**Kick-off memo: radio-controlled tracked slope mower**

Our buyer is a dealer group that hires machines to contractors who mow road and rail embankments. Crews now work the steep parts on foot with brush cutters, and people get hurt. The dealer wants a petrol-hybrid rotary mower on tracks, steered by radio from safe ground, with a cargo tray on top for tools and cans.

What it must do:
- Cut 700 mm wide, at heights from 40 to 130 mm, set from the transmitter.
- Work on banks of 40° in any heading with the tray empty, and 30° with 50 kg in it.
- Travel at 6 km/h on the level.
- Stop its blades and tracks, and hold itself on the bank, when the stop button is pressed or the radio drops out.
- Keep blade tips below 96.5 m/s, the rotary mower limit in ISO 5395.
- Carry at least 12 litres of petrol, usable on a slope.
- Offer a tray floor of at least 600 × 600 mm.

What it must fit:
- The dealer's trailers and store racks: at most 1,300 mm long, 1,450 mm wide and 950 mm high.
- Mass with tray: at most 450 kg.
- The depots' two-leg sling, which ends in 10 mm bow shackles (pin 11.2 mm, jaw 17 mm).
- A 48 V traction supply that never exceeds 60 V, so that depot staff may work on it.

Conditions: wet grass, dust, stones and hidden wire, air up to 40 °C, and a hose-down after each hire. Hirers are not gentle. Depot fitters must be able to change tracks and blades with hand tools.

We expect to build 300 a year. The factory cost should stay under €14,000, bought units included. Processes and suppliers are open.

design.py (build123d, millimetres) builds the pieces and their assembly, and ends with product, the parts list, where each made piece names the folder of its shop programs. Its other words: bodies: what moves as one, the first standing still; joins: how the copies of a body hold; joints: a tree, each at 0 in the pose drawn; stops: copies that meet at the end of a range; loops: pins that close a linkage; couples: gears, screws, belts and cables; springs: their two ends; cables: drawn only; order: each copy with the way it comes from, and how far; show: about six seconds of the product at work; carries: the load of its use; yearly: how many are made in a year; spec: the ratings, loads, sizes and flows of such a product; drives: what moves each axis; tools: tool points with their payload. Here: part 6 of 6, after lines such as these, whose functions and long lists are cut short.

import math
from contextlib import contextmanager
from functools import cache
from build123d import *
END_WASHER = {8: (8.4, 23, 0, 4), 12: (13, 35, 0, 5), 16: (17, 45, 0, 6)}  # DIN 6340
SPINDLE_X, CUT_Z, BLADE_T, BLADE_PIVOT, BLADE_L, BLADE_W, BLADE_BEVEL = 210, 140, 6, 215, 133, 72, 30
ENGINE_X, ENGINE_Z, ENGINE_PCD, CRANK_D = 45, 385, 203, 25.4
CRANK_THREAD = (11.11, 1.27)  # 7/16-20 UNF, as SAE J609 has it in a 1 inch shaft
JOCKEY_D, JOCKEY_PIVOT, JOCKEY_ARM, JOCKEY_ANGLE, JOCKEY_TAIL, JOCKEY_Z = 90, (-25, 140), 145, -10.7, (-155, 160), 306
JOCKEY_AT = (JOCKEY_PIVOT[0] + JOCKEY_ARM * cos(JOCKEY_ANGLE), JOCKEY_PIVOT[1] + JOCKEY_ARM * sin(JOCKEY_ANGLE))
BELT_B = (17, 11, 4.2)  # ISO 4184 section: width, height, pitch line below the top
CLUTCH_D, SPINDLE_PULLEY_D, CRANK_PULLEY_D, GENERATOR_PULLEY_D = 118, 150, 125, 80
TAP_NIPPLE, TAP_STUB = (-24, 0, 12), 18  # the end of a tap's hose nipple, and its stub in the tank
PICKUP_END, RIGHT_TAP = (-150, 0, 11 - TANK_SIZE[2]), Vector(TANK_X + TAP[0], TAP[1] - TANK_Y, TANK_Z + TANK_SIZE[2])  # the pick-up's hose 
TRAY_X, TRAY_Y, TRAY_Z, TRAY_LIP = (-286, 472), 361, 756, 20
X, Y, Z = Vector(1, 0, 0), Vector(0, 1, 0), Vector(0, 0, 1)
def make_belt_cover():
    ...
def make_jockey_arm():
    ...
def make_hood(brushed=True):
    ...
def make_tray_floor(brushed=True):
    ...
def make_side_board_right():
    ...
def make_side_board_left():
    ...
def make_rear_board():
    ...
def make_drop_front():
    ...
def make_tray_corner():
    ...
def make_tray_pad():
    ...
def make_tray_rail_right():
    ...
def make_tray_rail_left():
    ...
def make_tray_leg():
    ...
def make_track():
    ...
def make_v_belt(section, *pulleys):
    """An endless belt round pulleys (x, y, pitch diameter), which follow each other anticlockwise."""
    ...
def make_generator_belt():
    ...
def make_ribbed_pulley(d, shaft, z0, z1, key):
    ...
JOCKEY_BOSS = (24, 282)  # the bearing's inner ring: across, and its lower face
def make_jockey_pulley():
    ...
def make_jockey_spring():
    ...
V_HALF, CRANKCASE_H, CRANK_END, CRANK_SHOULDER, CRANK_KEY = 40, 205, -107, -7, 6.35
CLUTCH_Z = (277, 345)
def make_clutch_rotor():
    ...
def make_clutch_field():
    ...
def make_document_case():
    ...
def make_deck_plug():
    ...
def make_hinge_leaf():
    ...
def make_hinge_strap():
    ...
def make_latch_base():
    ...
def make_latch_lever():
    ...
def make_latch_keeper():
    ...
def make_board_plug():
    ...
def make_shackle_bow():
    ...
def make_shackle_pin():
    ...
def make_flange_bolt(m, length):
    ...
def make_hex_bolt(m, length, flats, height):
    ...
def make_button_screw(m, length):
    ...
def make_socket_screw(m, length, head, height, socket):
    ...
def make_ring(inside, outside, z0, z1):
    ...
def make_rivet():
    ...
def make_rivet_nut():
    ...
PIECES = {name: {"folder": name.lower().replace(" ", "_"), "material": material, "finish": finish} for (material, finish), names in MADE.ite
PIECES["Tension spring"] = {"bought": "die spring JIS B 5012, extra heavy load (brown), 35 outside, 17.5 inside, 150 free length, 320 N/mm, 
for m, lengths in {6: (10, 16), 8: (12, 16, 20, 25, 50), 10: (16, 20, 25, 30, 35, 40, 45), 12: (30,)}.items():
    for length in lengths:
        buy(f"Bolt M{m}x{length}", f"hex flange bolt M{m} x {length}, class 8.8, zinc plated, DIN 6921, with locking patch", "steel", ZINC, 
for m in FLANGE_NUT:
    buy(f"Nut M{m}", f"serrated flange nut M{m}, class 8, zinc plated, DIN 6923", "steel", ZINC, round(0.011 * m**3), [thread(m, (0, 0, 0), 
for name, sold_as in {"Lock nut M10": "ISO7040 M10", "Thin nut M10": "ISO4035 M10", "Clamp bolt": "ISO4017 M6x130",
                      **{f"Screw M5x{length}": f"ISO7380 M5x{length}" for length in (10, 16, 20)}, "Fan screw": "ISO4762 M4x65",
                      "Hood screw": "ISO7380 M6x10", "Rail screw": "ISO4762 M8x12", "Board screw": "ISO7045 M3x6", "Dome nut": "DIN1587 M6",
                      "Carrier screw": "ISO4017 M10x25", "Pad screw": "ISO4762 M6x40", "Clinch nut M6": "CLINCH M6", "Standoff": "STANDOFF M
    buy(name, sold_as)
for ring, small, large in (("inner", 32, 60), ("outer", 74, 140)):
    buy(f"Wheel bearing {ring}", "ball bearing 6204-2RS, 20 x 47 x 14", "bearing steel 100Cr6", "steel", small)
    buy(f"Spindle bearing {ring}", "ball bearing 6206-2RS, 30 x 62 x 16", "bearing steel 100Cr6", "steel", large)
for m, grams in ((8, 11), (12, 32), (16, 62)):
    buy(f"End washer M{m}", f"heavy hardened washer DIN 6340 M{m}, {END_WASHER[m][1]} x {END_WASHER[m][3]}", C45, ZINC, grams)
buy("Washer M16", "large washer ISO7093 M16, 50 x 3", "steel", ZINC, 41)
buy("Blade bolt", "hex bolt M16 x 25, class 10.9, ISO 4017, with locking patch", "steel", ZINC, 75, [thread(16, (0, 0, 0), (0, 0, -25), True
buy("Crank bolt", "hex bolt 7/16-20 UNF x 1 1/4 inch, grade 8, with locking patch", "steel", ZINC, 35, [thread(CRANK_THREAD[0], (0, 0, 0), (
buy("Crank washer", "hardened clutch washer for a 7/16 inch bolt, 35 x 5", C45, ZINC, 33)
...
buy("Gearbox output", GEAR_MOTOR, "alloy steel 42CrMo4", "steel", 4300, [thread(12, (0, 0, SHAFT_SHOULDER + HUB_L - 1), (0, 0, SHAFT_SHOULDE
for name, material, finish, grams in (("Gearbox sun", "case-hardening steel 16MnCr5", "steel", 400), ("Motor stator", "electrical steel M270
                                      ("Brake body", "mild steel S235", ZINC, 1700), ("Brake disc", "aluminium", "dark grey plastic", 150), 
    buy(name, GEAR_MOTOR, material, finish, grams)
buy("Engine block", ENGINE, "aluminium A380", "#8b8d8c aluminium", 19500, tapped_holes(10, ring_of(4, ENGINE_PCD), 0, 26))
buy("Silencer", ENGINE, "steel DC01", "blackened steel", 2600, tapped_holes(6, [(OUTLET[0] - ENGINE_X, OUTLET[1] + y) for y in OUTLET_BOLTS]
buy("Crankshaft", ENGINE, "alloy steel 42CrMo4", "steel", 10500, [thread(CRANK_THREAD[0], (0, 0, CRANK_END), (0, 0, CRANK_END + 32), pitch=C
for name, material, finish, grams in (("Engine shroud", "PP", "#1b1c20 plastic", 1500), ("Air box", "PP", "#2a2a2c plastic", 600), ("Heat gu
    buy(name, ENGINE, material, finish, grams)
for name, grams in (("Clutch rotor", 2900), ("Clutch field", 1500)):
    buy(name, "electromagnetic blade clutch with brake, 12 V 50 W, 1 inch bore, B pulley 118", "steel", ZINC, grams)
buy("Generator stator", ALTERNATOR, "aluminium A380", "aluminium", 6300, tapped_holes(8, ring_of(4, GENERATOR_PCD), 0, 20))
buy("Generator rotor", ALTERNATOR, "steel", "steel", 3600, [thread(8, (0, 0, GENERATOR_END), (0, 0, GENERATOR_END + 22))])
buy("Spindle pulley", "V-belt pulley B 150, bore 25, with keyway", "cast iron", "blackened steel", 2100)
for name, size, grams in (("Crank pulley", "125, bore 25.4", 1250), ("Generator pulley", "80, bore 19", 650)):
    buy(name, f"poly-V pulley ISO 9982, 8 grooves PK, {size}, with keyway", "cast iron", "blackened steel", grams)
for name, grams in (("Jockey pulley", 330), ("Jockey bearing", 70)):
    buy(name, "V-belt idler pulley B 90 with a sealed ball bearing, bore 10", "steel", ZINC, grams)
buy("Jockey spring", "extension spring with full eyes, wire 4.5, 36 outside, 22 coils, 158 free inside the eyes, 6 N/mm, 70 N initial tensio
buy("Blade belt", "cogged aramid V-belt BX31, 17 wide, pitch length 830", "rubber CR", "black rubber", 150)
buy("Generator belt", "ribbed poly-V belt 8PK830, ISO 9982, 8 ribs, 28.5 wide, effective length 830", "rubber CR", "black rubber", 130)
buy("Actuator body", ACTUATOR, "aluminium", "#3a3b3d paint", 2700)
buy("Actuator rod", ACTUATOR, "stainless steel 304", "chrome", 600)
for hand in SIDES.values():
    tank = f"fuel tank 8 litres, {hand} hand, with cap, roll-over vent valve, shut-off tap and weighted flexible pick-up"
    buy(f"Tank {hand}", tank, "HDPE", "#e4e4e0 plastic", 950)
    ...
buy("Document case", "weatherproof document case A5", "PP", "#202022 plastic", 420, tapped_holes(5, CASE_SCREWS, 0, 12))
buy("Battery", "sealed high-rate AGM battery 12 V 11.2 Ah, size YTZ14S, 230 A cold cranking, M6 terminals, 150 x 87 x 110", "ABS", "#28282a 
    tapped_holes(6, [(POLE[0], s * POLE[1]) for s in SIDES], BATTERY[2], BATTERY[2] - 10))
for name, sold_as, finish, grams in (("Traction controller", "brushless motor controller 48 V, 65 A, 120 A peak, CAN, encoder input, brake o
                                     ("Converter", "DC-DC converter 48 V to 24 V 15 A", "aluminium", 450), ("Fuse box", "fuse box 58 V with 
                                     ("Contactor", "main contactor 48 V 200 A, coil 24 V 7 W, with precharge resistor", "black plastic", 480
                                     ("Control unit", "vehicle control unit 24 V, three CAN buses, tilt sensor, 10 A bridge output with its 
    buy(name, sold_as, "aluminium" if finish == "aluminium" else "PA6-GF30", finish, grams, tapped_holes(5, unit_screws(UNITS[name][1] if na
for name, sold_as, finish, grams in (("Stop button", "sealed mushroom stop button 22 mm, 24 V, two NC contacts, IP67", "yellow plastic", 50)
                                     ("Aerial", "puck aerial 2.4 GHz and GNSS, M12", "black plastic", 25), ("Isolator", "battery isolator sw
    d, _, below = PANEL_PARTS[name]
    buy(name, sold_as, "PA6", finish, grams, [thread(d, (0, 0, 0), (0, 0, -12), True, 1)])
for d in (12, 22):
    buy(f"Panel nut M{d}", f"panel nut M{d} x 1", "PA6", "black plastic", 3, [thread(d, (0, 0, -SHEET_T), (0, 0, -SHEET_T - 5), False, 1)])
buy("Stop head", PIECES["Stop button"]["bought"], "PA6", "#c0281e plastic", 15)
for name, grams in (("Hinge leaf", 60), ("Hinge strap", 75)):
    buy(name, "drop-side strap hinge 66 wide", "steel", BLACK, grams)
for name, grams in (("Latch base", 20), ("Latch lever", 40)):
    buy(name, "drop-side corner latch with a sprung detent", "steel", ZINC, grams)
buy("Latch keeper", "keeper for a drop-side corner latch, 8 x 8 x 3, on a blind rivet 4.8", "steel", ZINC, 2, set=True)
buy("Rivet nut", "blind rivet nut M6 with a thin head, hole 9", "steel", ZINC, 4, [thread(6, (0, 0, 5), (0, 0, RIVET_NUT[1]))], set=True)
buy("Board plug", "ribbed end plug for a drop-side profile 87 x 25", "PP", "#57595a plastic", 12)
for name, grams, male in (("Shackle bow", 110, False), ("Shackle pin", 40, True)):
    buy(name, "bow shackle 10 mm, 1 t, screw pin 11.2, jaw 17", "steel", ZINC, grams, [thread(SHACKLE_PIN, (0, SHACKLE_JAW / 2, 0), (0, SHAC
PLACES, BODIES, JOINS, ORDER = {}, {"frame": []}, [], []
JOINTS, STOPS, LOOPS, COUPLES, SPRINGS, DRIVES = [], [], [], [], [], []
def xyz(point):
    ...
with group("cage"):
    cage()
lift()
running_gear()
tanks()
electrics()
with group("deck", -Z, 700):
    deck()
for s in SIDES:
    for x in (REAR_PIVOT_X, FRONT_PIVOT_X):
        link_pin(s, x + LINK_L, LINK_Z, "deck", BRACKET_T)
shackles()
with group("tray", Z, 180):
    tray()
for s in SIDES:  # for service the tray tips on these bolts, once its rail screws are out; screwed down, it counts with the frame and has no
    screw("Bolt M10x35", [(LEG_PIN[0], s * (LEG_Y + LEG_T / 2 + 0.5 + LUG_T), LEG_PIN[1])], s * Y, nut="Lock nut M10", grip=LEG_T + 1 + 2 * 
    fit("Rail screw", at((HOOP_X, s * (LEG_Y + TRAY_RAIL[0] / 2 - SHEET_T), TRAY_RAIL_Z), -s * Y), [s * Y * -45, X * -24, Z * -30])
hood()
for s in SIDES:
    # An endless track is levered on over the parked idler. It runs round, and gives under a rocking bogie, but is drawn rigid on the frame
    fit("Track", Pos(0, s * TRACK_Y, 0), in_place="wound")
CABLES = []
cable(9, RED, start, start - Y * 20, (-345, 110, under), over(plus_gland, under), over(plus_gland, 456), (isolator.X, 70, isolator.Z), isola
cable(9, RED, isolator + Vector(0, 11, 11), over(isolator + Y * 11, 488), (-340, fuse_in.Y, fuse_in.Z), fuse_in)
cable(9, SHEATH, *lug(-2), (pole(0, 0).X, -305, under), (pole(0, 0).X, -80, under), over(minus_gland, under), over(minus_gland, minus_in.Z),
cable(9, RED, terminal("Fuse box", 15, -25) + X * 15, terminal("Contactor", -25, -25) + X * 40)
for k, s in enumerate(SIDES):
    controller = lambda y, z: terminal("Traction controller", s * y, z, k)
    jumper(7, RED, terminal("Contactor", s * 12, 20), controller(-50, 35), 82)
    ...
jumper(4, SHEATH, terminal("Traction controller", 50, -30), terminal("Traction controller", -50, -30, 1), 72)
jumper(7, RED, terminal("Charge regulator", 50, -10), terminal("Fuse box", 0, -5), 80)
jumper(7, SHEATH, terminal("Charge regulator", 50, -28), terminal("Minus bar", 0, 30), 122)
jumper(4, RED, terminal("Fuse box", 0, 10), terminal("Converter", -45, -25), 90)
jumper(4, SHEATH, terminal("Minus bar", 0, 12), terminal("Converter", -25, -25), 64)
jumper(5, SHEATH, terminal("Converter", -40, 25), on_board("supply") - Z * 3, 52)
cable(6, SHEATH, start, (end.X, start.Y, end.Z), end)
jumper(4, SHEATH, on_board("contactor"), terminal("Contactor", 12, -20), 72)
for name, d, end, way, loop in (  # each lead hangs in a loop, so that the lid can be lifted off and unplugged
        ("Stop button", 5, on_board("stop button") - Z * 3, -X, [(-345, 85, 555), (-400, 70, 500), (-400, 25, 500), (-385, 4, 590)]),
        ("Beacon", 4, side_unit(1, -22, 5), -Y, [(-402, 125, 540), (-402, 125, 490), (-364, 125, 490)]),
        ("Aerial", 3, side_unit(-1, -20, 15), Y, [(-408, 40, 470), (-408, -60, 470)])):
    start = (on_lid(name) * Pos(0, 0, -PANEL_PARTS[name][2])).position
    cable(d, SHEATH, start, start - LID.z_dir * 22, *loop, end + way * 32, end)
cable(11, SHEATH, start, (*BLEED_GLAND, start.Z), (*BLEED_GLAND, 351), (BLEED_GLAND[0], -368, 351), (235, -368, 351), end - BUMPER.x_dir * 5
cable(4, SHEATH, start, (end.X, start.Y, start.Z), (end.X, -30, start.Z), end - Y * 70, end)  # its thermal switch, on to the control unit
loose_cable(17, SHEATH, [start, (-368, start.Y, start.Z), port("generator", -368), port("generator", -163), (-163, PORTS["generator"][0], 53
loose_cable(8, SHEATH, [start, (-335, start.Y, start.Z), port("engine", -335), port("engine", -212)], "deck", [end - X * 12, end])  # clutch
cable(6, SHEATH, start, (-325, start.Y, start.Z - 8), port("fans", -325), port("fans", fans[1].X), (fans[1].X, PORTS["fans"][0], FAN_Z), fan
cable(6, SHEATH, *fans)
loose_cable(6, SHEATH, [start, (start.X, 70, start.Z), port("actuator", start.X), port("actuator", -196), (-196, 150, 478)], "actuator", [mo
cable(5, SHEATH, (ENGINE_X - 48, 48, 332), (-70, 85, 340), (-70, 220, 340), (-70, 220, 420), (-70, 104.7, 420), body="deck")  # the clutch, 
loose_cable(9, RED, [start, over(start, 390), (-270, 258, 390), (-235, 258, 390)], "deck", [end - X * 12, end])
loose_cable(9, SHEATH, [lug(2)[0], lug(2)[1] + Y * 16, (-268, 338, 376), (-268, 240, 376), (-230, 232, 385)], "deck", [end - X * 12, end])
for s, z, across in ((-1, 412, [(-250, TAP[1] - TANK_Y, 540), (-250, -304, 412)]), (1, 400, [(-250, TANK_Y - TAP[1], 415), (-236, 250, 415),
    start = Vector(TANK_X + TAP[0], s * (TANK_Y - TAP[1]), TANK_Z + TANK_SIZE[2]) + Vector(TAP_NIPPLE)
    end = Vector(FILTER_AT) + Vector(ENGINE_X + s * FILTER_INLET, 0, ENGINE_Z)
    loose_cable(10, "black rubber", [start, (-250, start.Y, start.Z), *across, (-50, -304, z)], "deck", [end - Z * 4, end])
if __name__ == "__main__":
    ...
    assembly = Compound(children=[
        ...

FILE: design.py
        *[place * make_ribbed_pulley(CRANK_PULLEY_D, CRANK_D, CLUTCH_Z[1], ENGINE_Z + CRANK_SHOULDER, (CRANK_KEY, 15.7)) for place in PLACES["Crank pulley"]],  # Crank pulley
        *[place * make_generator_belt() for place in PLACES["Generator belt"]],  # Generator belt
        *[place * make_flange_bolt(8, 50) for place in PLACES["Bolt M8x50"]],  # Bolt M8x50
        *[place * make_clutch_rotor() for place in PLACES["Clutch rotor"]],  # Clutch rotor
        *[place * make_clutch_field() for place in PLACES["Clutch field"]],  # Clutch field
        *[place * make_ring(11.5, *END_WASHER[12][1:]) for place in PLACES["Crank washer"]],  # Crank washer
        *[place * make_hex_bolt(CRANK_THREAD[0], 31.75, 15.9, 7.1) for place in PLACES["Crank bolt"]],  # Crank bolt
        *[place * make_jockey_arm() for place in PLACES["Jockey arm"]],  # Jockey arm
        *[place * make_jockey_pulley() for place in PLACES["Jockey pulley"]],  # Jockey pulley
        *[place * make_ring(10.2, *JOCKEY_BOSS, JOCKEY_Z) for place in PLACES["Jockey bearing"]],  # Jockey bearing
        *[place * make_flange_bolt(10, 45) for place in PLACES["Bolt M10x45"]],  # Bolt M10x45
        *[place * make_jockey_spring() for place in PLACES["Jockey spring"]],  # Jockey spring
        *[place * make_v_belt(BELT_B, (ENGINE_X, 0, CLUTCH_D), (SPINDLE_X, 0, SPINDLE_PULLEY_D), (*JOCKEY_AT, JOCKEY_D)) for place in PLACES["Blade belt"]],  # Blade belt
        *[place * make_deck_plug() for place in PLACES["Deck plug"]],  # Deck plug
        *[place * make_belt_cover() for place in PLACES["Belt cover"]],  # Belt cover
        *[place * make_shackle_bow() for place in PLACES["Shackle bow"]],  # Shackle bow
        *[place * make_shackle_pin() for place in PLACES["Shackle pin"]],  # Shackle pin
        *[place * make_tray_floor() for place in PLACES["Tray floor"]],  # Tray floor
        *[place * make_tray_rail_right() for place in PLACES["Tray rail right"]],  # Tray rail right
        *[place * make_tray_leg() for place in PLACES["Tray leg"]],  # Tray leg
        *[place * make_rivet() for place in PLACES["Rivet"]],  # Rivet
        *[place * make_tray_rail_left() for place in PLACES["Tray rail left"]],  # Tray rail left
        *[place * make_rear_board() for place in PLACES["Rear board"]],  # Rear board
        *[place * make_side_board_right() for place in PLACES["Side board right"]],  # Side board right
        *[place * make_tray_corner() for place in PLACES["Tray corner"]],  # Tray corner
        *[place * make_tray_pad() for place in PLACES["Tray pad"]],  # Tray pad
        *[place * make_rivet_nut() for place in PLACES["Rivet nut"]],  # Rivet nut
        *[place * make_socket_screw(6, 40, 10, 6, 5) for place in PLACES["Pad screw"]],  # Pad screw
        *[place * make_side_board_left() for place in PLACES["Side board left"]],  # Side board left
        *[place * make_drop_front() for place in PLACES["Drop front"]],  # Drop front
        *[place * make_board_plug() for place in PLACES["Board plug"]],  # Board plug
        *[place * make_hinge_leaf() for place in PLACES["Hinge leaf"]],  # Hinge leaf
        *[place * make_hinge_strap() for place in PLACES["Hinge strap"]],  # Hinge strap
        *[place * make_latch_base() for place in PLACES["Latch base"]],  # Latch base
        *[place * make_latch_lever() for place in PLACES["Latch lever"]],  # Latch lever
        *[place * make_latch_keeper() for place in PLACES["Latch keeper"]],  # Latch keeper
        *[place * make_flange_bolt(10, 35) for place in PLACES["Bolt M10x35"]],  # Bolt M10x35
        *[place * make_socket_screw(8, 12, 13, 8, 6) for place in PLACES["Rail screw"]],  # Rail screw
        *[place * make_hood() for place in PLACES["Hood"]],  # Hood
        *[place * make_document_case() for place in PLACES["Document case"]],  # Document case
        *[place * make_button_screw(6, 10) for place in PLACES["Hood screw"]],  # Hood screw
        *[place * make_track() for place in PLACES["Track"]],  # Track
    ])

# Slopes: the centre of mass lies 290 high and 310 ahead of the sprockets, so empty it stands on 45 degrees in any heading. With 50 kg in the tray it would tip
# backward at 43 degrees. The control unit's tilt sensor stops it at 35, but only if the operator has selected that limit: nothing weighs the tray yet.
product = {
    "name": "Radio-controlled tracked slope mower, 70 cm, petrol hybrid with cargo tray",
    "yearly": 300,
    "pieces": PIECES,
    "bodies": BODIES,
    "joins": JOINS,
    "joints": JOINTS,
    "stops": STOPS,
    "loops": LOOPS,
    "couples": COUPLES,
    "springs": SPRINGS,
    "drives": DRIVES,
    "cables": CABLES,
    "order": ORDER,
    "tools": [{"on": "Tray floor-1", "at": [sum(TRAY_X) / 2, 0, TRAY_Z], "payload_kg": 50}],
    "carries": [{"on": ["Tray floor-1"], "newtons": 500}],
    "show": [
        {"move": {"deck lift": 60, "crankshaft": 720}, "seconds": 1.5},
        {"move": {"left sprocket": 360, "right sprocket": 360, "crankshaft": 3600}, "seconds": 2, "steady": True},
        {"move": {"left sprocket": 180, "right sprocket": 540, "crankshaft": 5040}, "seconds": 1, "steady": True},
        {"move": {"deck lift": 0, "crankshaft": 5760}, "seconds": 1.5},
    ],
    "spec": {"grams": 383000, "size": [1146, 1274, 844], "volts": 48,
             "work": [{"drive": "deck lift", "by": "motor", "out": "rear links", "travel": 37, "newtons": 230000, "rated": 4000}],
             "flows": [{"of": "petrol", "bar": 0.1, "in": xyz(RIGHT_TAP + Vector(PICKUP_END) - X * 30), "out": xyz(RIGHT_TAP + Vector(TAP_NIPPLE) + X * 3), "bore": 4}],
             "loads": [{"joint": "right sprocket", "newton_metres": 350}, {"on": "Idler axle-1", "newtons": 3800, "way": [0, 0, 1]}, {"on": "Bogie pin-1", "newtons": 3800, "way": [0, 0, 1]}]},
}
